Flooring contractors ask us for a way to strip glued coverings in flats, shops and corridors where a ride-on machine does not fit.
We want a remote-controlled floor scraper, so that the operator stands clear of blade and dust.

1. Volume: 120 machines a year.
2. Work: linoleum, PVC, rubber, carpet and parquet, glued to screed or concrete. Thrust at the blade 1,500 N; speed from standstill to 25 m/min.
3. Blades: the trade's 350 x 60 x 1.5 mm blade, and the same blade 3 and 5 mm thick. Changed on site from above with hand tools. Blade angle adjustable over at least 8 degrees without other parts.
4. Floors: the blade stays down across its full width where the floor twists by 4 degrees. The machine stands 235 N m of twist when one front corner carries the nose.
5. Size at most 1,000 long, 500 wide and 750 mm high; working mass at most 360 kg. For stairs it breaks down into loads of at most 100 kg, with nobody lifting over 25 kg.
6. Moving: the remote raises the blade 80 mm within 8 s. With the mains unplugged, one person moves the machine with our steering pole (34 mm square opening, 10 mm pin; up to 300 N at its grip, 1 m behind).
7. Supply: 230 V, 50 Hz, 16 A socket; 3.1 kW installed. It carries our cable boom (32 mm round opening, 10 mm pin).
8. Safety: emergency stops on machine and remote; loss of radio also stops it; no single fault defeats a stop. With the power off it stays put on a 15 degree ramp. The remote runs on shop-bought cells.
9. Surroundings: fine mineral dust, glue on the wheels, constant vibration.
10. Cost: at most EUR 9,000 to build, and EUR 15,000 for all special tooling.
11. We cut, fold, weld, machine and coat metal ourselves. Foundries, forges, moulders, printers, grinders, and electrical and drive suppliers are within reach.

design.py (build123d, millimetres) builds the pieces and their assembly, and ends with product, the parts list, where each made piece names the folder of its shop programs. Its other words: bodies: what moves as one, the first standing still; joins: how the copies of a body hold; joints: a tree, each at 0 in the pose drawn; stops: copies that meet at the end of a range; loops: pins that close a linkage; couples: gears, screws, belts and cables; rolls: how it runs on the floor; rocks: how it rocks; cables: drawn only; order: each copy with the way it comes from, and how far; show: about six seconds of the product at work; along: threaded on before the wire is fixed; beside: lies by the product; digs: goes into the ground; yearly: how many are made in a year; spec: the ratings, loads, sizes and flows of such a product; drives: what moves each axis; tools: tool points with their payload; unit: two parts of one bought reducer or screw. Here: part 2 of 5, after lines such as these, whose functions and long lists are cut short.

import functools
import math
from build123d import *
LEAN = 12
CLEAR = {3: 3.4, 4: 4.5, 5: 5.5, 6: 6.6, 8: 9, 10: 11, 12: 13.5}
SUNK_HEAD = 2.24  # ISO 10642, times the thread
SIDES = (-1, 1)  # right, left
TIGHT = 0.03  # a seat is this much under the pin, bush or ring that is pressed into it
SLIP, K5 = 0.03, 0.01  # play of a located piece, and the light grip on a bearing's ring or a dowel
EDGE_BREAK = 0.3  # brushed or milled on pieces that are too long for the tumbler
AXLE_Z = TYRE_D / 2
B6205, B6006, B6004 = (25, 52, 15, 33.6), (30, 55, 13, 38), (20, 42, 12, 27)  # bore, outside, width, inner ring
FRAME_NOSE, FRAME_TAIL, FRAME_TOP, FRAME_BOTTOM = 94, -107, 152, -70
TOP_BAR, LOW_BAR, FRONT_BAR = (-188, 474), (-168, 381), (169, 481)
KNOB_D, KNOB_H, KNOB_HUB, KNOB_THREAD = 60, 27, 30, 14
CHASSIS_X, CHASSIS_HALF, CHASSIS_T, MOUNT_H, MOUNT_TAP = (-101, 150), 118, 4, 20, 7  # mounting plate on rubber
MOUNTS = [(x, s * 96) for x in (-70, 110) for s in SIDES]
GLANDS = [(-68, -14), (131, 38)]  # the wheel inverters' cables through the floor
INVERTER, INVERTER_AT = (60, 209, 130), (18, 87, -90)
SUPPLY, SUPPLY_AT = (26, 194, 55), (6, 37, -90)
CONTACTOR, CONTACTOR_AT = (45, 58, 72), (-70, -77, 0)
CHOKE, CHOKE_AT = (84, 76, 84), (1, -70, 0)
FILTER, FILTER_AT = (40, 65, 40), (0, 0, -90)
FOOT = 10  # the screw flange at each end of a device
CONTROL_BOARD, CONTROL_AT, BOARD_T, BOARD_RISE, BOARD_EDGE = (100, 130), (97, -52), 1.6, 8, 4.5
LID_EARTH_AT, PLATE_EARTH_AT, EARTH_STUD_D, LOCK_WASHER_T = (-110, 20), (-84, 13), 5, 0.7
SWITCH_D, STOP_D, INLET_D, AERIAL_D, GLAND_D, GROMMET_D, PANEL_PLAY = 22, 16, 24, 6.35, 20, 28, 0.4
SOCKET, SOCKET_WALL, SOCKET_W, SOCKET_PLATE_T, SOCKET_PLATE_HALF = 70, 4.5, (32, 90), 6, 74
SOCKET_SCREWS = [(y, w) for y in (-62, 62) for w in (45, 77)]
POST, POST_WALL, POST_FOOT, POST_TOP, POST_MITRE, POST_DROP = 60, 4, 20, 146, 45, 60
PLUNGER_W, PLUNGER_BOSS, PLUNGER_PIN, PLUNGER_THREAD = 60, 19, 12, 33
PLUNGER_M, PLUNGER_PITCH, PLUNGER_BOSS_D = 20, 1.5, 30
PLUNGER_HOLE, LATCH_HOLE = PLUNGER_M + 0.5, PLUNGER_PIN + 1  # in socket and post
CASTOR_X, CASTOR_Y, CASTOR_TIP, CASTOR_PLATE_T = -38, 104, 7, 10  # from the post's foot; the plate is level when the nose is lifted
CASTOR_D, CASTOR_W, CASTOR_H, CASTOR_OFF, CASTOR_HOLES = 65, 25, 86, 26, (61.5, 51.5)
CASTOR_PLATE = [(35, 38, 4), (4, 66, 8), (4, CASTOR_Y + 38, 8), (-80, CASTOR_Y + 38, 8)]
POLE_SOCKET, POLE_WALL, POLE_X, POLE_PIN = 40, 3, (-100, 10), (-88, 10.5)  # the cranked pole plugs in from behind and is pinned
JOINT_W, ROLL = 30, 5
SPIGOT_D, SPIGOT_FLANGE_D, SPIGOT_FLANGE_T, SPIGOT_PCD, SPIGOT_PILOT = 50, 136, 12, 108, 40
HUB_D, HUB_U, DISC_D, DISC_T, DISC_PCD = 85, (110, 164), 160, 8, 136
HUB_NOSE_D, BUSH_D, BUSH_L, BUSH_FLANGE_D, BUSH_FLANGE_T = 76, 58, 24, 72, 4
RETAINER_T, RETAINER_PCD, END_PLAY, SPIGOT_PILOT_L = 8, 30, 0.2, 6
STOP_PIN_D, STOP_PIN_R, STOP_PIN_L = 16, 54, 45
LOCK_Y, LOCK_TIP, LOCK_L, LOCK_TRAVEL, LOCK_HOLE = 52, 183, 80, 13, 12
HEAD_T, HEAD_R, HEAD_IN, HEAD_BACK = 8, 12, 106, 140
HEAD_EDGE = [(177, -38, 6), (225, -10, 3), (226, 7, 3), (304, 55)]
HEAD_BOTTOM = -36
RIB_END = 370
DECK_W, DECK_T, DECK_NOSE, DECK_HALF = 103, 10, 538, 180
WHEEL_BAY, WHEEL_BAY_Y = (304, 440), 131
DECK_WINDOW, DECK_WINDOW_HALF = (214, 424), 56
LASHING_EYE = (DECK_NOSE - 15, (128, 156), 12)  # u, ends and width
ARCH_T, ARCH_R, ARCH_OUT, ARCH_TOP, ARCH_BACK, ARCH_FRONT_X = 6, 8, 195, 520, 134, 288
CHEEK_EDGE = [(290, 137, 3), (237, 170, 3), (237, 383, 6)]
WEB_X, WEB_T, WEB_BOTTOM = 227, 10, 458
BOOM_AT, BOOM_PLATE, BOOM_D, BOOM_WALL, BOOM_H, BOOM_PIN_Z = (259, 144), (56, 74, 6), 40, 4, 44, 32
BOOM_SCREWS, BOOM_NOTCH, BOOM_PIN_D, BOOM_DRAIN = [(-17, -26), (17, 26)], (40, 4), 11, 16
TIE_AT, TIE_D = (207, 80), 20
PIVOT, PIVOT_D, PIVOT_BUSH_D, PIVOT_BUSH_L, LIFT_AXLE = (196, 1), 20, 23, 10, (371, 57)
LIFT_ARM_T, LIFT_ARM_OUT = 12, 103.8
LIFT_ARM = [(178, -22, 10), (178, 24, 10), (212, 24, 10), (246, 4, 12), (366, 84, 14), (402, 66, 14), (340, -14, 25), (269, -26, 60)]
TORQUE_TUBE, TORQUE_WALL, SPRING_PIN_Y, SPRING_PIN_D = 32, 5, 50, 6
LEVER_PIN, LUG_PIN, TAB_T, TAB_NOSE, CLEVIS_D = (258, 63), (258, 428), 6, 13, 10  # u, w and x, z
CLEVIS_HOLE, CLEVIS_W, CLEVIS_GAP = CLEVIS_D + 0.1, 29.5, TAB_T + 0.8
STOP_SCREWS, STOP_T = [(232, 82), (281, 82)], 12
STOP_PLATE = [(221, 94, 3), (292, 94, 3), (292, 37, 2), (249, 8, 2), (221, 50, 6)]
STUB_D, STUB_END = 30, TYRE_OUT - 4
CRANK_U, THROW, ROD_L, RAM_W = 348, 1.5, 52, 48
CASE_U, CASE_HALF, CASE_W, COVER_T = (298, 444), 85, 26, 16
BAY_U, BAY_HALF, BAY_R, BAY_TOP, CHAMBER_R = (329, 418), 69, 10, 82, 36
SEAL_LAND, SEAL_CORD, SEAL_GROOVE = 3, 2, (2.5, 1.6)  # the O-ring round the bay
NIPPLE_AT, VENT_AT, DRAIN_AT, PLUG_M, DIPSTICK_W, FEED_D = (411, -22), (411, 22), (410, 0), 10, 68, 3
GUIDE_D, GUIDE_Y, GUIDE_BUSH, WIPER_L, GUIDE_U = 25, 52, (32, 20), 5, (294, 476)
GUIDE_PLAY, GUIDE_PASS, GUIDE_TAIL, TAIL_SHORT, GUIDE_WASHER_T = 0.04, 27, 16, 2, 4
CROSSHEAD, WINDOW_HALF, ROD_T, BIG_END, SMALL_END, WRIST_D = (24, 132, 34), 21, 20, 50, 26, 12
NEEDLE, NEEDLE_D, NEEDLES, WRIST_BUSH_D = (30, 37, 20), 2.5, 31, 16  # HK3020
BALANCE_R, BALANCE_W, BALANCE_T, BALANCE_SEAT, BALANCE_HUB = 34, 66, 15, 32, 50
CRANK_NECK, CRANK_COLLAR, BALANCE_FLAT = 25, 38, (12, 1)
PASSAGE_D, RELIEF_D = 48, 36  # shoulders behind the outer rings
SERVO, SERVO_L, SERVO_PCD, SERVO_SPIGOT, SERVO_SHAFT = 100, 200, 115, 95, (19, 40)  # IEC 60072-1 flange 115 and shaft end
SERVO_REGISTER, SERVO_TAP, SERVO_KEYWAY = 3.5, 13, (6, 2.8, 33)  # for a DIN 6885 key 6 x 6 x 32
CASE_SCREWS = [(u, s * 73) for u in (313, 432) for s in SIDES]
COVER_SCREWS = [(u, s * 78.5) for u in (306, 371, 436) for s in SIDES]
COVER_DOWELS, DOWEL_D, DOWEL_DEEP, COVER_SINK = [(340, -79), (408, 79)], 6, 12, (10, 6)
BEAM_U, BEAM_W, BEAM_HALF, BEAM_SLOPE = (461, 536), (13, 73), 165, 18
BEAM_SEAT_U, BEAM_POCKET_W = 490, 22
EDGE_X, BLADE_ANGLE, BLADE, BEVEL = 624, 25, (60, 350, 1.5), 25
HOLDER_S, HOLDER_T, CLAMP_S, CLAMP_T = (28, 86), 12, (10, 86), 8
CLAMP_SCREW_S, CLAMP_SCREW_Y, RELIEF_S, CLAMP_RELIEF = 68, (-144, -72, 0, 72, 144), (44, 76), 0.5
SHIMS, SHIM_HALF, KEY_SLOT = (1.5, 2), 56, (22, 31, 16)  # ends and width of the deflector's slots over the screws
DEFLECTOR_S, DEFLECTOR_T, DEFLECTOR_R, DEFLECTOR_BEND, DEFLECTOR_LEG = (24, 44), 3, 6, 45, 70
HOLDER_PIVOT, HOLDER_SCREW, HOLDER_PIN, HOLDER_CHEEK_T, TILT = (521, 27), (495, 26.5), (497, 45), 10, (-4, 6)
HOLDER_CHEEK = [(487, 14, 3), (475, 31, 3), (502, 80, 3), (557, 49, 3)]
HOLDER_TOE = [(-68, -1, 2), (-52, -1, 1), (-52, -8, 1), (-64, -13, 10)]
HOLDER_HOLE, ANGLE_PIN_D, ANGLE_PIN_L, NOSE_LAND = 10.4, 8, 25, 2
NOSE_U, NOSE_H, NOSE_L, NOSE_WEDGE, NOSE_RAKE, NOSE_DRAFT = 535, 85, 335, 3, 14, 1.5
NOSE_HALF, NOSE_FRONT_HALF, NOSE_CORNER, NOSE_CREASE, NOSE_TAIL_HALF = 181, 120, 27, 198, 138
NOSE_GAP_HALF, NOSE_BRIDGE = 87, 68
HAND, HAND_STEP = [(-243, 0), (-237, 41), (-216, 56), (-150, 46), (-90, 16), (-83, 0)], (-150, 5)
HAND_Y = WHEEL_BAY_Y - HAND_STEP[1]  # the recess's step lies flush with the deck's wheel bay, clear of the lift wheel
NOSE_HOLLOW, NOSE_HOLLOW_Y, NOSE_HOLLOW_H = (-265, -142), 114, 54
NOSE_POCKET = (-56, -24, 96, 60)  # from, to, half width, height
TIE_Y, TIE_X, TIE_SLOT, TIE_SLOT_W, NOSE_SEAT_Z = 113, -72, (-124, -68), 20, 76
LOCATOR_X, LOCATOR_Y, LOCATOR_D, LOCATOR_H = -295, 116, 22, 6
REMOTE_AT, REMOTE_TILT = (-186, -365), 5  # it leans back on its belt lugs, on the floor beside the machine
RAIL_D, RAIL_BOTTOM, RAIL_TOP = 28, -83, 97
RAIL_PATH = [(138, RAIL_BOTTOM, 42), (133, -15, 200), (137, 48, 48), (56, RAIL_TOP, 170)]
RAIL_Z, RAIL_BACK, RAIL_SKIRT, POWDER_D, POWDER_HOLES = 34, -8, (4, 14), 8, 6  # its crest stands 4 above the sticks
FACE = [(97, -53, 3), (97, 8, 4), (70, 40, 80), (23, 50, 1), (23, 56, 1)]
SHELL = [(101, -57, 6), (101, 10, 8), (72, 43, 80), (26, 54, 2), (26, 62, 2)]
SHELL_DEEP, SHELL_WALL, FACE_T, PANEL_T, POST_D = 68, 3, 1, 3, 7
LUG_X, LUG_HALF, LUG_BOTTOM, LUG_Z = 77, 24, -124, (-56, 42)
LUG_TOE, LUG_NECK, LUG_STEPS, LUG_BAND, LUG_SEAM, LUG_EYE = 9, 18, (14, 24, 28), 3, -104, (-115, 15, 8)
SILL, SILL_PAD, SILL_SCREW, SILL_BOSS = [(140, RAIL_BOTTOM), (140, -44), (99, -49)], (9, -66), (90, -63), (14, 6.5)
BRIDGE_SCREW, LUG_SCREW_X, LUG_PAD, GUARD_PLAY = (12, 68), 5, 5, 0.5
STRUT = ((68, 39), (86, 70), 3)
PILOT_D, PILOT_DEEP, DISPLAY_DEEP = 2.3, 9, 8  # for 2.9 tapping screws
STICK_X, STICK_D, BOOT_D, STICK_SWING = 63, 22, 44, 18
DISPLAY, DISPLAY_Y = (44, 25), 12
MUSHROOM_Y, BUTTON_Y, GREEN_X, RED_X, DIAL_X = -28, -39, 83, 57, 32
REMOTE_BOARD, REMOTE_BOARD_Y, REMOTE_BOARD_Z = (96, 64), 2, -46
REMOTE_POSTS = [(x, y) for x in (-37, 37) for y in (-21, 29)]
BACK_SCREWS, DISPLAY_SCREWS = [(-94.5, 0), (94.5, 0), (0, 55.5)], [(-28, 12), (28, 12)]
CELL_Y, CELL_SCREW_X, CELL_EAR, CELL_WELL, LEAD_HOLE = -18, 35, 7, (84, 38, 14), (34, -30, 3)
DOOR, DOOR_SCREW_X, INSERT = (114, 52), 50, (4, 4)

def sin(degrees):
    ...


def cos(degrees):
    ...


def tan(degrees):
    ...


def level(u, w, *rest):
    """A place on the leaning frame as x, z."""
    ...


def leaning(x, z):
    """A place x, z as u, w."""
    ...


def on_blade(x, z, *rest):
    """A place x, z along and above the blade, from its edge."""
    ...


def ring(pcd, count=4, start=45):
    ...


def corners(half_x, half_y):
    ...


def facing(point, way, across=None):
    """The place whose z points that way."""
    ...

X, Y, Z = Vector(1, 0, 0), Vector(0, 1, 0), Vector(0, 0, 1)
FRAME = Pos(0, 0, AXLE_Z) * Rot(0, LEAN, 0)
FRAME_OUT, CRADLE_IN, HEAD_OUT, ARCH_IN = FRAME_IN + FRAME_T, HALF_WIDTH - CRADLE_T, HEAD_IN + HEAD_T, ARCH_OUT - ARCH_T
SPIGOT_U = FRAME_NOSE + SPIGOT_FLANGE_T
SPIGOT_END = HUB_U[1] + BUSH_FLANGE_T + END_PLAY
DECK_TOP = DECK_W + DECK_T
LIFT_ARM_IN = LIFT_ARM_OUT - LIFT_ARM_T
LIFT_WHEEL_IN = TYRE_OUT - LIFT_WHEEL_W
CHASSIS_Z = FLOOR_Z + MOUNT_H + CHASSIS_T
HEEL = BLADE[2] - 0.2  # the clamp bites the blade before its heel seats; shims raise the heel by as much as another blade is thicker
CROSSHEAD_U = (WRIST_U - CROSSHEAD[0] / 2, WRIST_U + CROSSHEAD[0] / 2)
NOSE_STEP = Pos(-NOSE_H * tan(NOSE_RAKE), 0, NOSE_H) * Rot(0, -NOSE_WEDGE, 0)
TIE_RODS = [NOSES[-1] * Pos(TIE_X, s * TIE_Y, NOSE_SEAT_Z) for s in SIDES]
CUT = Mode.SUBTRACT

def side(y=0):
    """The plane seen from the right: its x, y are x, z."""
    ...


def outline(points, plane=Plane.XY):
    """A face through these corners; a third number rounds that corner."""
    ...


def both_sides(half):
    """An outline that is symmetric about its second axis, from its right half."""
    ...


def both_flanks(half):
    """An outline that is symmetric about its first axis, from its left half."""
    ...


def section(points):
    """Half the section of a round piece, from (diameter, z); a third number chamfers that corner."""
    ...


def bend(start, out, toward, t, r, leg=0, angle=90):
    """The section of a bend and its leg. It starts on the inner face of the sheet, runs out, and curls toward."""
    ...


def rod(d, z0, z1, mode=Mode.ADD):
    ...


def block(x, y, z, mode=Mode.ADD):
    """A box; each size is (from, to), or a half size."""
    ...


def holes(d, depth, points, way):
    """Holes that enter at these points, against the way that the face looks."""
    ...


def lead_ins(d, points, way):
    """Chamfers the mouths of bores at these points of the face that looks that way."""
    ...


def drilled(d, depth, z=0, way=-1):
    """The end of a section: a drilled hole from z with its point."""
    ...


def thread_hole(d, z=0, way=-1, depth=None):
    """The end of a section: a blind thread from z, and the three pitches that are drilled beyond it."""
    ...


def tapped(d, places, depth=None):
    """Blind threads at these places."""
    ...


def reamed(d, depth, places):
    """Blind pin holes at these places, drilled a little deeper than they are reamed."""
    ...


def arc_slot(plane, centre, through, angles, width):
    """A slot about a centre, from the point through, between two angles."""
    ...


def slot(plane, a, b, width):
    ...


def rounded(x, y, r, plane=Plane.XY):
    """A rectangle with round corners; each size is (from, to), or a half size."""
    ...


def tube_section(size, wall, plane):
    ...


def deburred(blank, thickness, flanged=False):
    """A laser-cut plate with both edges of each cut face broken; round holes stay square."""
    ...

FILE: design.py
def device_feet(size):
    """Where a device's screws stand; a wide one has four."""
    reach = (size[1] + FOOT) / 2
    return corners(size[0] / 2 - FOOT, reach) if size[0] >= INVERTER[0] else [(0, s * reach) for s in SIDES]


def on_plate(at):
    return Pos(*at[:2], CHASSIS_Z) * Rot(0, 0, at[2])


DEVICES = [(INVERTER, INVERTER_AT), (SUPPLY, SUPPLY_AT), (CONTACTOR, CONTACTOR_AT), (CHOKE, CHOKE_AT), (FILTER, FILTER_AT)]
DEVICE_SCREWS = [tuple((on_plate(at) * Pos(foot)).position)[:2] for size, at in DEVICES for foot in device_feet(size)]
CONTROL_HOLES = [(a * (CONTROL_BOARD[0] / 2 - BOARD_EDGE), b * (CONTROL_BOARD[1] / 2 - BOARD_EDGE)) for a in SIDES for b in (-1, 0, 1)]
CONTROL_SCREWS = [(CONTROL_AT[0] + x, CONTROL_AT[1] + y) for x, y in CONTROL_HOLES]


def make_mounting_plate():
    with BuildPart() as plate:
        extrude(rounded(CHASSIS_X, CHASSIS_HALF, 4), CHASSIS_T, -Z)
        for d, points in ((GROMMET_D, GLANDS), (4, DEVICE_SCREWS), (3, CONTROL_SCREWS), (EARTH_STUD_D, [PLATE_EARTH_AT])):
            holes(d, CHASSIS_T, [(x, y, 0) for x, y in points], Z)
        with Locations(*MOUNTS):
            CounterSinkHole(CLEAR[6] / 2, SUNK_HEAD * 6 / 2, counter_sink_angle=90)
    return plate.part


def circuit_board(size, screws):
    with BuildPart() as board:
        with BuildSketch():
            RectangleRounded(*size, 2)
            with Locations(*screws):
                Circle(1.6, mode=CUT)
        extrude(amount=BOARD_T)
    return board.part


def make_control_board():
    return circuit_board(CONTROL_BOARD, CONTROL_HOLES)


# ---------------------------------------------------------------- transport chassis

def make_socket_plate():
    with BuildPart() as plate:
        extrude(outline(both_sides([(SOCKET_PLATE_HALF, SOCKET_W[0] - 4, 5), (SOCKET_PLATE_HALF, SOCKET_W[1] + 4, 5)]), Plane.YZ), SOCKET_PLATE_T, -X)
        holes(CLEAR[8], SOCKET_PLATE_T, [(0, y, w) for y, w in SOCKET_SCREWS], X)
    return plate.part


def make_chassis_socket():
    with BuildPart() as socket:
        extrude(tube_section(SOCKET, SOCKET_WALL, Plane.XY.offset(SOCKET_W[0])), SOCKET_W[1] - SOCKET_W[0])
        holes(PLUNGER_HOLE, SOCKET_WALL, [(0, -SOCKET / 2, PLUNGER_W)], -Y)
        holes(CLEAR[8], SOCKET_WALL, [(0, SOCKET / 2, PLUNGER_W)], Y)
    return socket.part


def make_plunger_boss():
    with BuildPart() as boss:
        revolve(section([(PLUNGER_M, 0), (PLUNGER_BOSS_D, 0, 0.5), (PLUNGER_BOSS_D, PLUNGER_BOSS, 0.5), (PLUNGER_M, PLUNGER_BOSS)]), Axis.Z)
    return boss.part


def post_slot():
    """The stop screw ends the post's travel in it."""
    return slot(side(POST / 2), (0, PLUNGER_W + 0.3), (0, PLUNGER_W + POST_DROP - 0.3), 8.6)


def make_chassis_post():
    """Its high front wall bears in the socket while the castors are down."""
    with BuildPart() as post:
        extrude(tube_section(POST, POST_WALL, Plane.XY.offset(POST_FOOT - POST)), POST_TOP - POST_FOOT + 2 * POST)
        for w, mitre, keep in ((POST_FOOT, LEAN - CASTOR_TIP, Keep.TOP), (POST_TOP, POST_MITRE, Keep.BOTTOM)):
            split(bisect_by=Plane((0, 0, w), z_dir=(-sin(mitre), 0, cos(mitre))), keep=keep)
        holes(LATCH_HOLE, POST_WALL, [(0, -POST / 2, w) for w in (PLUNGER_W, PLUNGER_W + POST_DROP)], -Y)
        extrude(post_slot(), POST_WALL, -Y, mode=CUT)
    return post.part


CASTOR_SCREWS = [(CASTOR_X + x, s * CASTOR_Y + y) for s in SIDES for x, y in corners(CASTOR_HOLES[0] / 2, CASTOR_HOLES[1] / 2)]


def make_castor_plate():
    """The post stands on its origin."""
    with BuildPart() as plate:
        extrude(outline(both_flanks(CASTOR_PLATE)), CASTOR_PLATE_T, -Z)
        holes(8, CASTOR_PLATE_T, [(x, y, 0) for x, y in CASTOR_SCREWS], Z)
    return plate.part


def make_pole_socket():
    with BuildPart() as socket:
        extrude(tube_section(POLE_SOCKET, POLE_WALL, Plane.YZ.offset(POLE_X[0])), POLE_X[1] - POLE_X[0])
        holes(POLE_PIN[1], POLE_SOCKET, [(POLE_PIN[0], 0, POLE_SOCKET / 2)], Z)
    return socket.part


# ---------------------------------------------------------------- torsion joint: z is u, and x points up the frame

def make_spigot():
    journal, pilot = SPIGOT_D - 0.1, FRAME_NOSE - SPIGOT_PILOT_L
    with BuildPart() as spigot:
        revolve(section([(0, pilot), (SPIGOT_PILOT, pilot, 1), (SPIGOT_PILOT, FRAME_NOSE), (SPIGOT_FLANGE_D, FRAME_NOSE, 0.5),
                         (SPIGOT_FLANGE_D, SPIGOT_U, 1),
                         (journal, SPIGOT_U), (journal, SPIGOT_END, 1), (0, SPIGOT_END)]), Axis.Z)
        holes(CLEAR[8], SPIGOT_FLANGE_T, [(x, y, SPIGOT_U) for x, y in ring(SPIGOT_PCD)], Z)
        holes(STOP_PIN_D - TIGHT, SPIGOT_FLANGE_T, [(s * STOP_PIN_R, 0, SPIGOT_U) for s in SIDES], Z)
        tapped(8, [Pos(x, y, SPIGOT_END) for x, y in ring(RETAINER_PCD, 3, 0)])
    return spigot.part


def roll_slot(s):
    return arc_slot(Plane.XY.offset(HEAD_BACK), (0, 0), (s * STOP_PIN_R, 0), (-ROLL + 0.2, ROLL - 0.2), STOP_PIN_D + 0.4)


def make_joint_hub():
    (back, front), disc = HUB_U, HEAD_BACK - DISC_T
    with BuildPart() as hub:
        revolve(section([(BUSH_D, back, 0.5), (HUB_D, back, 1), (HUB_D, disc), (DISC_D, disc, 0.5), (DISC_D, HEAD_BACK, 0.5), (HUB_NOSE_D, HEAD_BACK),
                         (HUB_NOSE_D, front, 1), (BUSH_D, front, 0.5)]), Axis.Z)
        holes(CLEAR[8], DISC_T, [(x, y, HEAD_BACK) for x, y in ring(DISC_PCD)], Z)
        for s in SIDES:
            extrude(roll_slot(s), DISC_T, -Z, mode=CUT)
    return hub.part


def make_joint_bush():
    """z = 0 is the flange's back."""
    with BuildPart() as bush:
        revolve(section([(SPIGOT_D, -BUSH_FLANGE_T, 1), (BUSH_FLANGE_D, -BUSH_FLANGE_T, 0.5), (BUSH_FLANGE_D, 0), (BUSH_D + 0.05, 0),
                         (BUSH_D + 0.05, BUSH_L, 0.8), (SPIGOT_D, BUSH_L, 0.5)]), Axis.Z)
    return bush.part


def make_retainer():
    with BuildPart() as retainer:
        rod(BUSH_FLANGE_D, 0, RETAINER_T)
        with Locations(*[(x, y, RETAINER_T) for x, y in ring(RETAINER_PCD, 3, 0)]):
            CounterSinkHole(CLEAR[8] / 2, SUNK_HEAD * 8 / 2, counter_sink_angle=90)
    return retainer.part


# ---------------------------------------------------------------- striker frame

def make_head_channel():
    start, inner = HEAD_BACK + HEAD_T + HEAD_R, HEAD_IN - HEAD_R
    cheek = [(start, HEAD_BOTTOM), (start + 4, HEAD_BOTTOM), *HEAD_EDGE, (HEAD_EDGE[-1][0], DECK_W), (start, DECK_W)]
    with BuildPart() as channel:
        block((HEAD_BACK, HEAD_BACK + HEAD_T), inner, (HEAD_BOTTOM, DECK_W))
        for s in SIDES:
            extrude(outline(cheek, side(s * HEAD_IN)), HEAD_T, Y * s)
            extrude(bend((start, s * HEAD_IN, HEAD_BOTTOM), -X, Y * -s, HEAD_T, HEAD_R), DECK_W - HEAD_BOTTOM, Z)
            for d, points in ((PIVOT_BUSH_D, [PIVOT]), (CLEAR[8], [TIE_AT]), (CLEAR[8], STOP_SCREWS)):
                holes(d, HEAD_T, [(u, s * HEAD_OUT, w) for u, w in points], Y * s)
        holes(HUB_NOSE_D + 0.4, HEAD_T, [(HEAD_BACK, 0, JOINT_W)], -X)
        holes(8, HEAD_T, [(HEAD_BACK, y, JOINT_W + w) for y, w in ring(DISC_PCD)], -X)
    return channel.part


def make_deck_rib():
    """Carries the channel's cheek on under the deck."""
    with BuildPart() as rib:
        extrude(outline([HEAD_EDGE[-1], (RIB_END, DECK_W - 8, 2), (RIB_END, DECK_W), (HEAD_EDGE[-1][0], DECK_W)], side()), HEAD_T / 2, Y, both=True)
    return rib.part


def tie_rod_foot(place):
    """Where a tie rod enters the deck, and the way up it, on the frame."""
    own = FRAME.inverse() * place
    top, way = own.position, (own * Pos(Z)).position - own.position
    return top - way * ((top.Z - DECK_TOP) / way.Z), way


def deck_blank():
    (bay0, bay1), cheek = WHEEL_BAY, CHEEK_EDGE[0][0]
    shape = both_flanks([(HEAD_BACK, ARCH_IN), (cheek, ARCH_IN), (bay0, ARCH_IN - 14, 5), (bay0, WHEEL_BAY_Y, 8), (bay1, WHEEL_BAY_Y, 8),
                         (bay1, DECK_HALF, 6), (DECK_NOSE, DECK_HALF - 8, 6)])
    with BuildPart() as deck:
        extrude(outline(shape, Plane.XY.offset(DECK_W)), DECK_T, Z)
        extrude(outline(both_flanks([(u, DECK_WINDOW_HALF, 8) for u in DECK_WINDOW]), Plane.XY.offset(DECK_W)), DECK_T, Z, mode=CUT)
        holes(CLEAR[10], DECK_T, [(u, y, DECK_TOP) for u, y in CASE_SCREWS], Z)
        holes(LOCATOR_D + 2, DECK_T, [(NOSE_U + LOCATOR_X, s * LOCATOR_Y, DECK_TOP) for s in SIDES], Z)
        eye, ends, width = LASHING_EYE
        for s, place in zip(SIDES, TIE_RODS):
            extrude(slot(Plane.XY.offset(DECK_W), *[(eye, s * y) for y in ends], width), DECK_T, Z, mode=CUT)
            foot, way = tie_rod_foot(place)
            with Locations(Location(Plane(foot, z_dir=way))):
                rod(10, -2 * DECK_T, 3, CUT)
    return deck.part


def make_deck():
    return deburred(deck_blank(), DECK_T)


ARCH_X = (ARCH_BACK / cos(LEAN) + (ARCH_TOP - ARCH_T - ARCH_R - AXLE_Z) * tan(LEAN), ARCH_FRONT_X)


def half_arch(s, screws=()):
    # The arch is welded from two halves, as one U is too deep for the brake
    curl = ARCH_T + ARCH_R
    top = ARCH_TOP - curl
    cheek = [(ARCH_X[0], top), level(ARCH_BACK, DECK_W, 2), level(CHEEK_EDGE[0][0], DECK_W, 2), *[level(*p) for p in CHEEK_EDGE], (ARCH_X[1], top)]
    with BuildPart() as arch:
        extrude(outline(cheek, side(s * ARCH_IN)), ARCH_T, Y * s)
        extrude(bend((ARCH_X[0], s * ARCH_IN, top), Z, Y * -s, ARCH_T, ARCH_R, ARCH_OUT - curl), ARCH_X[1] - ARCH_X[0], X)
        for x, y in screws:
            holes(6, ARCH_T, [(BOOM_AT[0] + x, BOOM_AT[1] + y, ARCH_TOP)], Z)
    return arch.part


def make_right_arch():
    return deburred(half_arch(-1), ARCH_T, flanged=True)


def make_left_arch():
    return deburred(half_arch(1, BOOM_SCREWS), ARCH_T, flanged=True)


def make_arch_web():
    top = ARCH_TOP - ARCH_T
    with BuildPart() as web:
        extrude(outline(both_sides([(ARCH_IN, WEB_BOTTOM), (ARCH_IN, top - 10), (ARCH_IN - 10, top)]), Plane.YZ), WEB_T, X)
        holes(10, WEB_T, [(0, s * LOCK_Y, FRONT_BAR[1]) for s in SIDES], -X)
    return web.part


def make_actuator_lug():
    (x, z), back, top = LUG_PIN, WEB_X + WEB_T, ARCH_TOP - ARCH_T
    with BuildPart() as lug:
        extrude(outline([(back, top), (back, WEB_BOTTOM), (x - TAB_NOSE, z), (x + TAB_NOSE, z), (ARCH_FRONT_X - 6, top)], side()), TAB_T / 2, Y,
                both=True)
        with Locations(facing((x, 0, z), (0, 1, 0))):
            rod(2 * TAB_NOSE, -TAB_T / 2, TAB_T / 2)
            rod(CLEVIS_HOLE, -TAB_T, TAB_T, CUT)
    return lug.part


def make_boom_plate():
    with BuildPart() as plate:
        with BuildSketch():
            RectangleRounded(*BOOM_PLATE[:2], 4)
            Circle(BOOM_DRAIN / 2, mode=CUT)
        extrude(amount=BOOM_PLATE[2])
        with Locations(*[(x, y, BOOM_PLATE[2]) for x, y in BOOM_SCREWS]):
            CounterSinkHole(CLEAR[6] / 2, SUNK_HEAD * 6 / 2, counter_sink_angle=90)
    return plate.part


def make_boom_socket():
    """Takes the cable boom and its cross pin; the boom's collar sits in the scallops."""
    with BuildPart() as socket:
        rod(BOOM_D, 0, BOOM_H)
        rod(BOOM_D - 2 * BOOM_WALL, 0, BOOM_H, CUT)
        holes(BOOM_PIN_D, BOOM_D, [(0, -BOOM_D / 2, BOOM_PIN_Z)], -Y)
        holes(BOOM_NOTCH[0], BOOM_D, [(0, -BOOM_D / 2, BOOM_H + BOOM_NOTCH[0] / 2 - BOOM_NOTCH[1])], -Y)
    return socket.part


def make_tie_bar():
    """It spaces the channel's cheeks while they are welded to the deck, and goes back in after coating."""
    with BuildPart() as bar:
        revolve(section([*thread_hole(8, -HEAD_IN, 1)[::-1], (TIE_D, -HEAD_IN, 0.5), (TIE_D, HEAD_IN, 0.5), *thread_hole(8, HEAD_IN)]), Axis.Z)
    return bar.part


# ---------------------------------------------------------------- lift

def make_lift_arm():
    with BuildPart() as arm:
        extrude(outline(LIFT_ARM, side()), LIFT_ARM_T / 2, Y, both=True)
        holes(PIVOT_D, LIFT_ARM_T, [(PIVOT[0], LIFT_ARM_T / 2, PIVOT[1])], Y)
        holes(PIVOT_D + 0.3, LIFT_ARM_T, [(LIFT_AXLE[0], LIFT_ARM_T / 2, LIFT_AXLE[1])], Y)
    return arm.part


def make_torque_tube():
    with BuildPart() as tube:
        rod(TORQUE_TUBE, -LIFT_ARM_IN, LIFT_ARM_IN)
        rod(TORQUE_TUBE - 2 * TORQUE_WALL, -LIFT_ARM_IN, LIFT_ARM_IN, CUT)
        holes(SPRING_PIN_D, TORQUE_TUBE, [(TORQUE_TUBE / 2, 0, SPRING_PIN_Y)], X)
    return tube.part


def make_lift_lever():
    """x runs from the pivot to the actuator's pin."""
    length, saddle = math.dist(PIVOT, LEVER_PIN), TORQUE_TUBE / 2 + 8
    with BuildPart() as lever:
        extrude(outline(both_flanks([(0, saddle, 2), (length, TAB_NOSE)])), TAB_T / 2, Z, both=True)
        rod(TORQUE_TUBE, -TAB_T, TAB_T, CUT)
        with Locations((length, 0)):
            rod(2 * TAB_NOSE, -TAB_T / 2, TAB_T / 2)
            rod(CLEVIS_HOLE, -TAB_T, TAB_T, CUT)
    return lever.part


def make_stub_axle():
    """z is the distance from the machine's centre plane."""
    end, seat = STUB_END - 0.5, PIVOT_D - 0.02
    with BuildPart() as axle:
        revolve(section([(0, LIFT_ARM_IN + 3), (PIVOT_D, LIFT_ARM_IN + 3, 1), (PIVOT_D, LIFT_ARM_OUT), (STUB_D, LIFT_ARM_OUT),
                         (STUB_D, LIFT_WHEEL_IN, 1.5),
                         (seat, LIFT_WHEEL_IN), (seat, end, 1), *thread_hole(8, end)]), Axis.Z)
    return axle.part


def make_pivot_shaft():
    end, d = HEAD_IN + PIVOT_BUSH_L + 1, PIVOT_D - 0.04
    with BuildPart() as shaft:
        revolve(section([(0, -end), (d, -end, 1), (d, end, 1), (0, end)]), Axis.Z)
        holes(SPRING_PIN_D, PIVOT_D, [(PIVOT_D / 2, 0, SPRING_PIN_Y)], X)
    return shaft.part


def make_arm_stop():
    with BuildPart() as stop:
        extrude(outline(STOP_PLATE, side()), STOP_T / 2, Y, both=True)
        holes(8, STOP_T, [(u, STOP_T / 2, w) for u, w in STOP_SCREWS], Y)
    return stop.part


# ---------------------------------------------------------------- striker

def case_plan():
    return outline(both_flanks([(u, CASE_HALF, 4) for u in CASE_U]), Plane.XY.offset(CASE_W))


def crank_bay():
    with BuildSketch(Plane.XY.offset(CASE_W)) as bay:
        with Locations((sum(BAY_U) / 2, 0)):
            RectangleRounded(BAY_U[1] - BAY_U[0], 2 * BAY_HALF, BAY_R)
        with Locations((CRANK_U, 0)):
            Circle(CHAMBER_R)
        fillet([v for v in bay.vertices() if abs(v.X - BAY_U[0]) < 0.1 and abs(v.Y) < CHAMBER_R], 3)
    return bay.sketch


def seal_path(grow=0):
    """The middle of the O-ring's groove, or a flank."""
    land = SEAL_LAND + grow
    return rounded((CRANK_U - CHAMBER_R - land, BAY_U[1] + land), BAY_HALF + land, BAY_R + land, Plane.XY.offset(CASE_W))


def make_striker_housing():
    """A sealed bath: fluid grease NLGI 00 goes in at the nipple until it wets the dipstick, and then covers both eyes of the connecting rod."""
    with BuildPart() as housing:
        extrude(case_plan(), DECK_W - CASE_W, Z)
        extrude(crank_bay(), BAY_TOP - CASE_W, Z, mode=CUT)
        with Locations((CRANK_U, 0)):
            rod(B6006[1] - K5, BAY_TOP, BAY_TOP + B6006[2], CUT)
            rod(PASSAGE_D, BAY_TOP, DECK_W, CUT)
            rod(SERVO_SPIGOT + 0.05, DECK_W - SERVO_REGISTER, DECK_W, CUT)
        lead_ins(B6006[1] - K5, [(CRANK_U, 0, BAY_TOP)], -Z)
        lead_ins(SERVO_SPIGOT + 0.05, [(CRANK_U, 0, DECK_W)], Z)
        holes(GUIDE_PASS, CASE_U[1] - CASE_U[0], [(CASE_U[1], s * GUIDE_Y, RAM_W) for s in SIDES], X)
        for u, way in zip(CASE_U, (-X, X)):
            seats = [(u, s * GUIDE_Y, RAM_W) for s in SIDES]
            holes(GUIDE_BUSH[0], GUIDE_BUSH[1] + WIPER_L, seats, way)  # H7, with a shoulder for the bush
            lead_ins(GUIDE_BUSH[0], seats, way)
        holes(8, DECK_W - BAY_TOP, [(*NIPPLE_AT, DECK_W)], Z)  # M8 x 1
        holes(PLUG_M, DECK_W - BAY_TOP, [(*VENT_AT, DECK_W)], Z)  # M10 x 1
        tapped(10, [Pos(u, y, DECK_W) for u, y in CASE_SCREWS])
        tapped(8, [Pos(CRANK_U + u, y, DECK_W) for u, y in ring(SERVO_PCD)], SERVO_TAP)
        tapped(5, [facing((u, y, CASE_W), (0, 0, -1)) for u, y in COVER_SCREWS])
        reamed(DOWEL_D - K5, DOWEL_DEEP, [facing((u, y, CASE_W), (0, 0, -1)) for u, y in COVER_DOWELS])
    return housing.part


def make_striker_cover():
    bottom = CASE_W - COVER_T
    with BuildPart() as cover:
        extrude(case_plan(), COVER_T, -Z)
        with Locations((CRANK_U, 0)):
            rod(B6004[1] - K5, CASE_W - B6004[2] - END_PLAY, CASE_W, CUT)
            rod(RELIEF_D, CASE_W - B6004[2] - 1, CASE_W, CUT)
        with Locations(*COVER_SCREWS):
            rod(CLEAR[5], bottom, CASE_W, CUT)
            rod(COVER_SINK[0], bottom, bottom + COVER_SINK[1], CUT)
        holes(DOWEL_D + SLIP, COVER_T, [(u, y, CASE_W) for u, y in COVER_DOWELS], Z)
        lead_ins(B6004[1] - K5, [(CRANK_U, 0, CASE_W)], Z)
        lead_ins(DOWEL_D + SLIP, [(u, y, CASE_W) for u, y in COVER_DOWELS], Z)
        holes(PLUG_M, COVER_T, [(*DRAIN_AT, CASE_W)], Z)  # M10 x 1
        extrude(seal_path(SEAL_GROOVE[0] / 2) - seal_path(-SEAL_GROOVE[0] / 2), SEAL_GROOVE[1], -Z, mode=CUT)
    return cover.part


CRANK_PIN = (RAM_W - ROD_T / 2 - 1, RAM_W + ROD_T / 2 + 1)
CRANK_FOOT, CRANK_TOP = CASE_W - B6004[2], BAY_TOP + B6006[2] + 3
CRANK_BORE_FOOT = DECK_W - SERVO_SHAFT[1] - 2
CRANK_SEATS = (B6004[0] + K5, B6006[0] + K5, SERVO_SHAFT[0] + 0.02, NEEDLE[0] - 0.02)  # ground

def make_eccentric_shaft():
    """z is w; the eccentric stands out toward +y."""
    foot, neck, bore, eccentric = CRANK_SEATS
    key_w, key_h, key_l = SERVO_KEYWAY
    with BuildPart() as shaft:
        revolve(section([(0, CRANK_FOOT), (foot, CRANK_FOOT, 0.8), (foot, CASE_W), (CRANK_NECK, CASE_W), (CRANK_NECK, CRANK_PIN[1]),
                         (CRANK_COLLAR, CRANK_PIN[1]), (CRANK_COLLAR, BALANCE_W), (BALANCE_SEAT, BALANCE_W), (BALANCE_SEAT, BAY_TOP),
                         (neck, BAY_TOP), (neck, CRANK_TOP, 0.8), (0, CRANK_TOP)]), Axis.Z)
        with Locations((0, THROW)):
            rod(eccentric, *CRANK_PIN)
        revolve(section([(0, CRANK_TOP), (bore + 1, CRANK_TOP), (bore, CRANK_TOP - 0.5), *drilled(bore, CRANK_TOP - CRANK_BORE_FOOT, CRANK_TOP)]),
                Axis.Z, mode=CUT)
        with Locations((0, -BALANCE_SEAT / 2, BALANCE_W + BALANCE_T / 2)):
            block(BALANCE_SEAT / 2, BALANCE_FLAT[1], BALANCE_FLAT[0] / 2, CUT)  # the set screw clocks the balance weight on this flat
        block((0, SERVO_SHAFT[0] / 2 + key_h), key_w / 2, (CRANK_TOP - key_l, CRANK_TOP), CUT)
    return shaft.part


def make_balance_weight():
    """Its heavy half lies opposite the eccentric."""
    with BuildPart() as weight:
        with BuildSketch() as shape:
            Circle(BALANCE_R)
            split(bisect_by=Plane.XZ)
            Circle(BALANCE_HUB / 2)
            fillet([v for v in shape.vertices() if abs(v.Y) < 0.1], 3)
            Circle((BALANCE_SEAT + SLIP) / 2, mode=CUT)
        extrude(amount=BALANCE_T)
        holes(6, BALANCE_R - BALANCE_SEAT / 2 + 1, [(0, -BALANCE_R, BALANCE_T / 2)], -Y)
    return weight.part


ROD_EYES = [(0, BIG_END, NEEDLE[1] - TIGHT), (ROD_L, SMALL_END, WRIST_BUSH_D)]  # N6 for the drawn cup, H7 for the bush


def make_connecting_rod():
    """Cup and bush are pressed in flush; the bush is then reamed to 12.05, for 0.03 to 0.06 of play on its pin."""
    with BuildPart() as link:
        slope = (BIG_END - SMALL_END) / 2 / ROD_L
        flank = [(x + d / 2 * slope, d / 2 * math.sqrt(1 - slope ** 2)) for x, d, _ in ROD_EYES]
        extrude(outline(both_flanks(flank)), ROD_T / 2, Z, both=True)
        for x, outside, bore in ROD_EYES:
            with Locations((x, 0)):
                rod(outside, -ROD_T / 2, ROD_T / 2)
                rod(bore, -ROD_T, ROD_T, CUT)
            lead_ins(bore, [(x, 0, ROD_T / 2)], Z)
        holes(FEED_D + 1, SMALL_END / 2, [(ROD_L + SMALL_END / 2, 0, 0)], X)  # lets the bath into the bush
    return link.part


def crosshead_window():
    return outline(both_sides([(WINDOW_HALF, s * (ROD_T / 2 + 0.2), 5.5) for s in SIDES]), Plane.YZ)


def make_crosshead():
    long, wide, high = CROSSHEAD
    tails = [(long / 2, s * GUIDE_Y, 0) for s in SIDES]
    with BuildPart() as head:
        Box(long, wide, high)
        extrude(crosshead_window(), long, X, both=True, mode=CUT)
        holes(GUIDE_TAIL, long, tails, X)
        lead_ins(GUIDE_TAIL, tails, X)
        holes(WRIST_D - TIGHT, high, [(0, 0, high / 2)], Z)
        lead_ins(WRIST_D - TIGHT, [(0, 0, high / 2)], Z)
    return head.part


def make_guide_rod():
    """z is u. A screw in its tail clamps sleeve and crosshead against its shoulder with 25 kN, and is undone from outside."""
    d, tail, end, shoulder = GUIDE_D - GUIDE_PLAY, GUIDE_TAIL - SLIP, GUIDE_U[0] + TAIL_SHORT, CROSSHEAD_U[1]
    with BuildPart() as guide:
        revolve(section([*thread_hole(10, end, 1)[::-1], (tail, end, 1), (tail, shoulder), (d, shoulder, 0.8), (d, GUIDE_U[1], 1),
                         *thread_hole(12, GUIDE_U[1])]), Axis.Z)
    return guide.part


def make_guide_sleeve():
    """The rear journal, on the rod's tail; z is u."""
    d, back, front = GUIDE_D - GUIDE_PLAY, GUIDE_U[0], CROSSHEAD_U[0]
    with BuildPart() as journal:
        revolve(section([(GUIDE_TAIL, back), (d, back, 0.8), (d, front, 0.8), (GUIDE_TAIL, front, 0.5)]), Axis.Z)
    return journal.part


def screw_pocket(s):
    """Room for a beam screw's head, open at the top."""
    return slot(Plane.YZ.offset(BEAM_SEAT_U), (s * GUIDE_Y, RAM_W), (s * GUIDE_Y, BEAM_W[1]), BEAM_POCKET_W)


def make_beam():
    (back, front), (low, high) = BEAM_U, BEAM_W
    shape = [(back, low), (front, low + (front - back) * tan(LEAN)), (front, high - (front - back) * tan(BEAM_SLOPE)), (back, high)]
    with BuildPart() as beam:
        extrude(outline(shape, side()), BEAM_HALF, Y, both=True)
        chamfer(beam.edges(), EDGE_BREAK)
        with Locations(*[facing((0, s * GUIDE_Y, RAM_W), (1, 0, 0)) for s in SIDES]):
            rod(GUIDE_D, back, GUIDE_U[1], CUT)
            rod(CLEAR[12], back, front, CUT)
        lead_ins(GUIDE_D, [(back, s * GUIDE_Y, RAM_W) for s in SIDES], -X)
        for s in SIDES:
            extrude(screw_pocket(s), front - BEAM_SEAT_U, X, mode=CUT)
            tapped(10, [facing((u, s * BEAM_HALF, w), (0, s, 0)) for u, w in (leaning(*HOLDER_PIVOT), leaning(*HOLDER_SCREW))])
            tapped(ANGLE_PIN_D, [facing((u, s * BEAM_HALF, w), (0, s, 0)) for u, w in [leaning(*HOLDER_PIN)]])
    return beam.part


# ---------------------------------------------------------------- blade and holder

def make_blade_seat():
    """It is welded to the cheeks while they are screwed to their beam, so that they fit it without play."""
    nose, back, under = -HOLDER_S[0], -HOLDER_S[1], HEEL - HOLDER_T
    shape = [(nose, 0), (nose, -NOSE_LAND), (nose + (under + NOSE_LAND) / tan(BLADE_ANGLE), under), (back, under), (back, HEEL), (-BLADE[0], HEEL),
             (-BLADE[0], 0)]
    with BuildPart() as seat:
        extrude(outline(shape, side()), BEAM_HALF, Y, both=True)
        chamfer([edge for edge in seat.edges() if abs(edge.center().X + BLADE[0]) > 0.01], EDGE_BREAK)  # the support edge stays square
        holes(8, HOLDER_T, [(-CLAMP_SCREW_S, y, HEEL) for y in CLAMP_SCREW_Y], Z)
    return seat.part


def make_holder_cheek():
    pivot = on_blade(*HOLDER_PIVOT)
    shape = [*[on_blade(*p) for p in HOLDER_CHEEK], *HOLDER_TOE]
    with BuildPart() as cheek:
        extrude(outline(shape, side()), HOLDER_CHEEK_T / 2, Y, both=True)
        holes(HOLDER_HOLE, HOLDER_CHEEK_T, [(pivot[0], HOLDER_CHEEK_T / 2, pivot[1])], Y)
        for through, spare, width in ((HOLDER_SCREW, 0, HOLDER_HOLE + 0.2), (HOLDER_PIN, 0.3, ANGLE_PIN_D + 0.3)):
            extrude(arc_slot(side(), pivot, on_blade(*through), (TILT[0] + spare, TILT[1] - spare), width), HOLDER_CHEEK_T, Y, both=True, mode=CUT)
    return cheek.part


def make_blade_clamp():
    nose, back = -CLAMP_S[0], -CLAMP_S[1]
    with BuildPart() as clamp:
        extrude(outline([(back, 0), (nose, 0), (nose, NOSE_LAND), (nose - CLAMP_T + NOSE_LAND, CLAMP_T), (back, CLAMP_T)], side()), BEAM_HALF - 1, Y,
                both=True)
        block((-RELIEF_S[1], -RELIEF_S[0]), BEAM_HALF, (0, CLAMP_RELIEF), CUT)  # it bears on its lip and its heel, and so bites near the edge
        holes(CLEAR[8], CLAMP_T, [(-CLAMP_SCREW_S, y, CLAMP_T) for y in CLAMP_SCREW_Y], Z)
    return clamp.part


SHIM_Y = sum(CLAMP_SCREW_Y[-2:]) / 2


def heel_shim(thick):
    """One of a pair, kept under two screws' heads. The thin pair goes under the clamp's heel for a 3 mm blade, and both pairs for a 5 mm blade;
    the middle screw keeps the clamp in place meanwhile."""
    with BuildPart() as shim:
        extrude(rounded((-CLAMP_S[1], -BLADE[0]), SHIM_HALF, 2), thick)
        holes(CLEAR[8], thick, [(-CLAMP_SCREW_S, y - SHIM_Y, thick) for y in CLAMP_SCREW_Y[-2:]], Z)
    return shim.part


def make_thin_heel_shim():
    return heel_shim(SHIMS[0])


def make_thick_heel_shim():
    return heel_shim(SHIMS[1])


def deflector_blank():
    """Turns the loosened covering up and away from the weights; the clamp's screws are reached through it."""
    half, turn, r = BLADE[1] / 2, DEFLECTOR_BEND, DEFLECTOR_R
    leg = Plane((-DEFLECTOR_S[1] - r * sin(turn), 0, DEFLECTOR_T + r * (1 - cos(turn))), (-cos(turn), 0, sin(turn)), (-sin(turn), 0, -cos(turn)))
    with BuildPart() as deflector:
        block((-DEFLECTOR_S[1], -DEFLECTOR_S[0]), half, (0, DEFLECTOR_T))
        extrude(bend((-DEFLECTOR_S[1], -half, DEFLECTOR_T), -X, Z, DEFLECTOR_T, r, DEFLECTOR_LEG, turn), 2 * half, Y)
        for y in CLAMP_SCREW_Y:
            extrude(slot(leg, (KEY_SLOT[0], y), (KEY_SLOT[1], y), KEY_SLOT[2]), DEFLECTOR_T, mode=CUT)
    return deflector.part


def make_deflector():
    return deburred(deflector_blank(), DEFLECTOR_T)


def make_blade():
    """The standard 350 x 60 x 1.5 blade, bevel up for concrete."""
    deep, wide, thick = BLADE
    with BuildPart() as blade:
        extrude(outline([(0, 0), (-thick / tan(BEVEL), thick), (-deep, thick), (-deep, 0)], side()), wide / 2, Y, both=True)
    return blade.part


# ---------------------------------------------------------------- nose weight

@functools.cache
def nose_weight_blank():
    """The casting without its cored hollows; the mould parts at its foot."""
    plan = both_flanks([(-NOSE_L, NOSE_TAIL_HALF), (-NOSE_CREASE, NOSE_HALF), (40, NOSE_HALF)])
    front = both_flanks([(-2 * NOSE_L, 2 * NOSE_HALF),
                         (-NOSE_CORNER * (2 * NOSE_HALF - NOSE_FRONT_HALF) / (NOSE_HALF - NOSE_FRONT_HALF), 2 * NOSE_HALF), (0, NOSE_FRONT_HALF)])
    gap = both_flanks([(-2 * NOSE_L, NOSE_GAP_HALF), (-NOSE_BRIDGE, NOSE_GAP_HALF)])
    with BuildPart() as weight:
        extrude(outline(plan), NOSE_H + 5, taper=NOSE_DRAFT)
        extrude(outline(front), 2 * NOSE_H, (-sin(NOSE_RAKE), 0, cos(NOSE_RAKE)), mode=Mode.INTERSECT)
        extrude(outline(gap), NOSE_H + 5, taper=-NOSE_DRAFT, mode=CUT)
        split(bisect_by=Plane(NOSE_STEP), keep=Keep.BOTTOM)
        fillet([e for e in weight.edges() if e.bounding_box().size.Z > 40], 10)
        fillet(weight.faces().sort_by(Axis.Z)[-1].edges(), 3)
        for s in SIDES:
            with Locations((LOCATOR_X, s * LOCATOR_Y)):
                Cone(LOCATOR_D / 2 - 2, LOCATOR_D / 2, LOCATOR_H, align=(Align.CENTER, Align.CENTER, Align.MAX))
            with Locations(NOSE_STEP * Pos(LOCATOR_X, s * LOCATOR_Y)):
                Cone(LOCATOR_D / 2 - 1, LOCATOR_D / 2 + 1.5, LOCATOR_H + 2, align=(Align.CENTER, Align.CENTER, Align.MAX), mode=CUT)
            extrude(slot(Plane.XY.offset(NOSE_SEAT_Z), (TIE_SLOT[0] + 2, s * TIE_Y), (TIE_X, s * TIE_Y), KNOB_HUB + 7), 15, taper=-8, mode=CUT)
        fillet([e for e in weight.edges() if abs(e.center().Z - NOSE_SEAT_Z) < 0.01 and e.bounding_box().size.Z < 0.01], 2)
    return weight.part


@functools.cache
def nose_hollows():
    """Hand recesses, lightening hollows and rod slots, each carried on past the faces."""
    below, (pocket0, pocket1, pocket_half, pocket_h) = -10, NOSE_POCKET
    with BuildPart() as hollows:
        with BuildSketch(side(HAND_Y)):
            with BuildLine():
                Polyline(HAND[4], HAND[5], (HAND[5][0], below), (HAND[0][0], below), HAND[0], HAND[1])
                crown = ThreePointArc(HAND[2], HAND[3], HAND[4])
                TangentArc(HAND[2], HAND[1], tangent=-(crown % 0))
            make_face()
        extrude(amount=NOSE_HALF - HAND_Y + 12, dir=Y)
        fillet([e for e in hollows.faces().sort_by(Axis.Y)[0].edges() if e.center().Z > 1], 4)
        x, step = HAND_STEP  # the wall is thicker beside the tie rod's slot
        extrude(outline([(x - step, HAND_Y - 1), (0, HAND_Y - 1), (0, HAND_Y + step), (x, HAND_Y + step)], Plane.XY.offset(below)), NOSE_H, mode=CUT)
        with BuildPart() as inner:
            block(NOSE_HOLLOW, (NOSE_GAP_HALF - 12, NOSE_HOLLOW_Y), (below, NOSE_HOLLOW_H))
            fillet([e for e in inner.edges() if e.center().Z > below + 1 and e.center().Y > NOSE_GAP_HALF - 11], 6)
        extrude(slot(Plane.XY.offset(below), (TIE_SLOT[0], TIE_Y), (TIE_SLOT[1], TIE_Y), TIE_SLOT_W), NOSE_H + 15 - below)
        mirror(about=Plane.XZ)
        with BuildPart() as pocket:
            extrude(outline([(pocket0, below), (pocket1 + 8, below), (pocket1 - 8, pocket_h), (pocket0, pocket_h)], side()), pocket_half, Y,
                    both=True)
            fillet([e for e in pocket.edges() if e.center().Z > below + 1], 6)
    return hollows.part


def make_nose_weight():
    blank, hollows = nose_weight_blank(), nose_hollows()
    with BuildPart() as weight:
        add(blank)
        add(hollows, mode=CUT)
    return weight.part


# ---------------------------------------------------------------- remote

PANEL_HOLES = [*[(s * STICK_X, 0, STICK_D) for s in SIDES], (0, MUSHROOM_Y, STOP_D),
               *[(s * x, BUTTON_Y, 12) for s in SIDES for x in (GREEN_X, RED_X)],
               *[(s * DIAL_X, BUTTON_Y, 10) for s in SIDES]]


def panel_openings(depth, spare):
    for x, y, d in PANEL_HOLES:
        holes(d + spare, depth, [(x, y, 0)], Z)
    extrude(outline(both_sides([(DISPLAY[0] / 2, DISPLAY_Y + s * DISPLAY[1] / 2, 1) for s in SIDES])), depth, -Z, mode=CUT)


def shell_plan(inset=0, z=0):
    return outline(both_sides([(x - inset, y - math.copysign(inset, y), max(r - inset, 1)) for x, y, r in SHELL]), Plane.XY.offset(z))


def rail_plan(z):
    """The face inside the guard rail's centre line."""
    return outline(both_sides(RAIL_PATH), Plane.XY.offset(z)).faces()[0]


def rail_place(share):
    """On the rail's centre line: x points inward and y out of the face."""
    path = rail_plan(RAIL_Z).outer_wire()
    at, along = path @ share, path % share
    along *= math.copysign(1, along.cross(at).Z * -1)
    return Plane(at, Z.cross(along), along)


def rail_solid(inset=0):
    """The round guard rail on its skirt, or its hollow."""
    (upper, lower), foot = RAIL_SKIRT, RAIL_BACK - RAIL_Z
    with BuildPart(mode=Mode.PRIVATE) as rail:
        with BuildSketch(rail_place(0)):
            Circle(RAIL_D / 2 - inset)
            if not inset:
                add(outline([(upper, -RAIL_D / 3), (upper + SHELL_WALL, -RAIL_D / 3), (lower + SHELL_WALL, foot), (lower, foot)]))
        sweep(path=rail_plan(RAIL_Z).outer_wire(), is_frenet=False)
    return rail.part


def lug_plan(inset, z):
    half, neck, (hip, shoulder, collar) = LUG_HALF - inset, LUG_NECK - inset, [LUG_BOTTOM + step for step in LUG_STEPS]
    return outline(both_sides([(LUG_TOE - inset, LUG_BOTTOM - inset), (half, hip + inset / 2), (half, shoulder - inset / 2), (neck, collar - inset)]),
                   Plane.XY.offset(z))


def make_belt_lug():
    """A saddle on the guard rail, which the remote also stands on; it is hollow toward the floor."""
    band, (eye, boss, hole) = RAIL_D / 2 + LUG_BAND, LUG_EYE
    seat, rail = RAIL_BOTTOM - band, facing((0, RAIL_BOTTOM, RAIL_Z), (1, 0, 0))
    with BuildPart() as lug:
        extrude(lug_plan(0, LUG_Z[0]), LUG_Z[1] - LUG_Z[0])
        block(LUG_NECK, (LUG_SEAM, RAIL_BOTTOM), (RAIL_Z - RAIL_D / 2, RAIL_Z + RAIL_D / 2))
        with Locations(rail):
            rod(2 * band, -LUG_NECK, LUG_NECK)
        extrude(lug_plan(SHELL_WALL, LUG_Z[0]), LUG_Z[1] - LUG_Z[0] - SHELL_WALL, mode=CUT)
        block(LUG_NECK, (seat, RAIL_BOTTOM), (RAIL_Z - LUG_PAD, RAIL_Z + LUG_PAD))
        with Locations(rail):
            rod(RAIL_D, -LUG_HALF, LUG_HALF, CUT)
        holes(CLEAR[3], band, [(s * LUG_SCREW_X, seat, RAIL_Z) for s in SIDES], -Y)
        with Locations((0, eye)):
            rod(boss, LUG_Z[1], LUG_Z[1] + LUG_BAND)
            rod(hole, LUG_Z[1] - SHELL_WALL, LUG_Z[1] + LUG_BAND, CUT)
        split(bisect_by=side(RAIL_BOTTOM))
        split(bisect_by=Plane((0, LUG_BOTTOM, LUG_Z[1]), z_dir=(0, cos(REMOTE_TILT), sin(REMOTE_TILT))))
    return lug.part


def web_solids():
    """The bridge, two struts and the sill that reach from the rail's skirt to the case."""
    plane = Plane.XY.offset(RAIL_BACK)
    struts = [slot(plane, *[(s * x, y) for x, y in STRUT[:2]], STRUT[2]) for s in SIDES]
    bridge = both_sides([(SHELL[-1][0] - 1, SHELL[-1][1] - 2), (SHELL[-1][0] - 1, RAIL_TOP)])
    with BuildPart(mode=Mode.PRIVATE) as webs:
        for shape in (outline(both_sides(SILL), plane), outline(bridge, plane), *struts):
            extrude(shape, SHELL_WALL)
        extrude(offset(rail_plan(RAIL_BACK), -RAIL_SKIRT[1] - 1, mode=Mode.PRIVATE), SHELL_WALL, Z, mode=Mode.INTERSECT)
    return webs.part


SILL_SCREWS, BRIDGE_SCREWS = ([(s * x, y) for s in SIDES] for x, y in (SILL_SCREW, BRIDGE_SCREW))
LUG_SCREWS = [facing((s * LUG_X + k * LUG_SCREW_X, RAIL_BOTTOM - RAIL_D / 2, RAIL_Z), (0, -1, 0)) for s in SIDES for k in SIDES]
EAR = (RAIL_BACK - SHELL_WALL, RAIL_BACK)  # the guard lies on three ears of the case
BRIDGE_PAD = (BRIDGE_SCREW[0] + POST_D, (SHELL[-1][1] - 1, BRIDGE_SCREW[1] + POST_D - 1))


def make_remote_guard():
    """It goes over the case from the front. The powder leaves the rail through holes in its back."""
    rail, hollow, webs = rail_solid(), rail_solid(SHELL_WALL), web_solids()
    outlets = [rail_place(k / POWDER_HOLES) for k in range(POWDER_HOLES)]
    with BuildPart() as guard:
        add([rail, webs])
        add(hollow, mode=CUT)
        with Locations(*[Location(place) * Rot(90, 0, 0) * Rot(0, -35, 0) for place in outlets]):
            rod(POWDER_D, 0, RAIL_D / 2 + 1, CUT)
        with Locations(*LUG_SCREWS):
            rod(POST_D, -PILOT_DEEP, -1)
            rod(PILOT_D, -PILOT_DEEP, 1, CUT)
        block(SILL_PAD[0], (SILL_PAD[1], SHELL[0][1]), (RAIL_BACK, -FACE_T))
        block(SHELL[-1][0] - 1, BRIDGE_PAD[1], (RAIL_BACK, 0))
        holes(PILOT_D, -RAIL_BACK - 1, [(x, y, RAIL_BACK) for x, y in BRIDGE_SCREWS], -Z)
        with Locations(*SILL_SCREWS):
            rod(SILL_BOSS[0], RAIL_BACK, -FACE_T)
            rod(SILL_BOSS[1], RAIL_BACK + SHELL_WALL, 0, CUT)
            rod(CLEAR[3], RAIL_BACK, 0, CUT)
        extrude(offset(shell_plan(), GUARD_PLAY, mode=Mode.PRIVATE), -RAIL_BACK, -Z, mode=CUT)
    return guard.part


def make_remote_case():
    with BuildPart() as case:
        extrude(shell_plan(), SHELL_DEEP, -Z)
        block(*BRIDGE_PAD, EAR)
        for x, y in SILL_SCREWS:
            extrude(slot(Plane.XY.offset(EAR[0]), (x, y), (x, SHELL[0][1]), SILL_BOSS[0]), SHELL_WALL)
        holes(CLEAR[3], SHELL_WALL, [(x, y, RAIL_BACK) for x, y in (*SILL_SCREWS, *BRIDGE_SCREWS)], Z)
        extrude(outline(both_sides([(x + 0.3, y + math.copysign(0.3, y), r) for x, y, r in FACE])), FACE_T, -Z, mode=CUT)
        extrude(shell_plan(SHELL_WALL, -PANEL_T), SHELL_DEEP, -Z, mode=CUT)
        for points, d, end in ((BACK_SCREWS, POST_D + 1, -SHELL_DEEP), (REMOTE_POSTS, POST_D, REMOTE_BOARD_Z + BOARD_T),
                               (DISPLAY_SCREWS, POST_D, -PANEL_T - DISPLAY_DEEP)):
            with Locations(*points):
                rod(d, end, -PANEL_T)
                rod(PILOT_D, end, min(end + PILOT_DEEP, 0.5 - PANEL_T), CUT)
        panel_openings(PANEL_T, 0.6)
    return case.part


def make_remote_face():
    with BuildPart() as face:
        extrude(outline(both_sides(FACE)), FACE_T, -Z)
        panel_openings(FACE_T, 0.3)
    return face.part


DOOR_SCREWS, CELL_SCREWS = ([(s * x, CELL_Y) for s in SIDES] for x in (DOOR_SCREW_X, CELL_SCREW_X))


def well_plan(grow, z):
    long, wide = CELL_WELL[0] / 2 + grow, CELL_WELL[1] / 2 + grow
    return rounded(long, (CELL_Y - wide, CELL_Y + wide), 2 + grow, Plane.XY.offset(z))
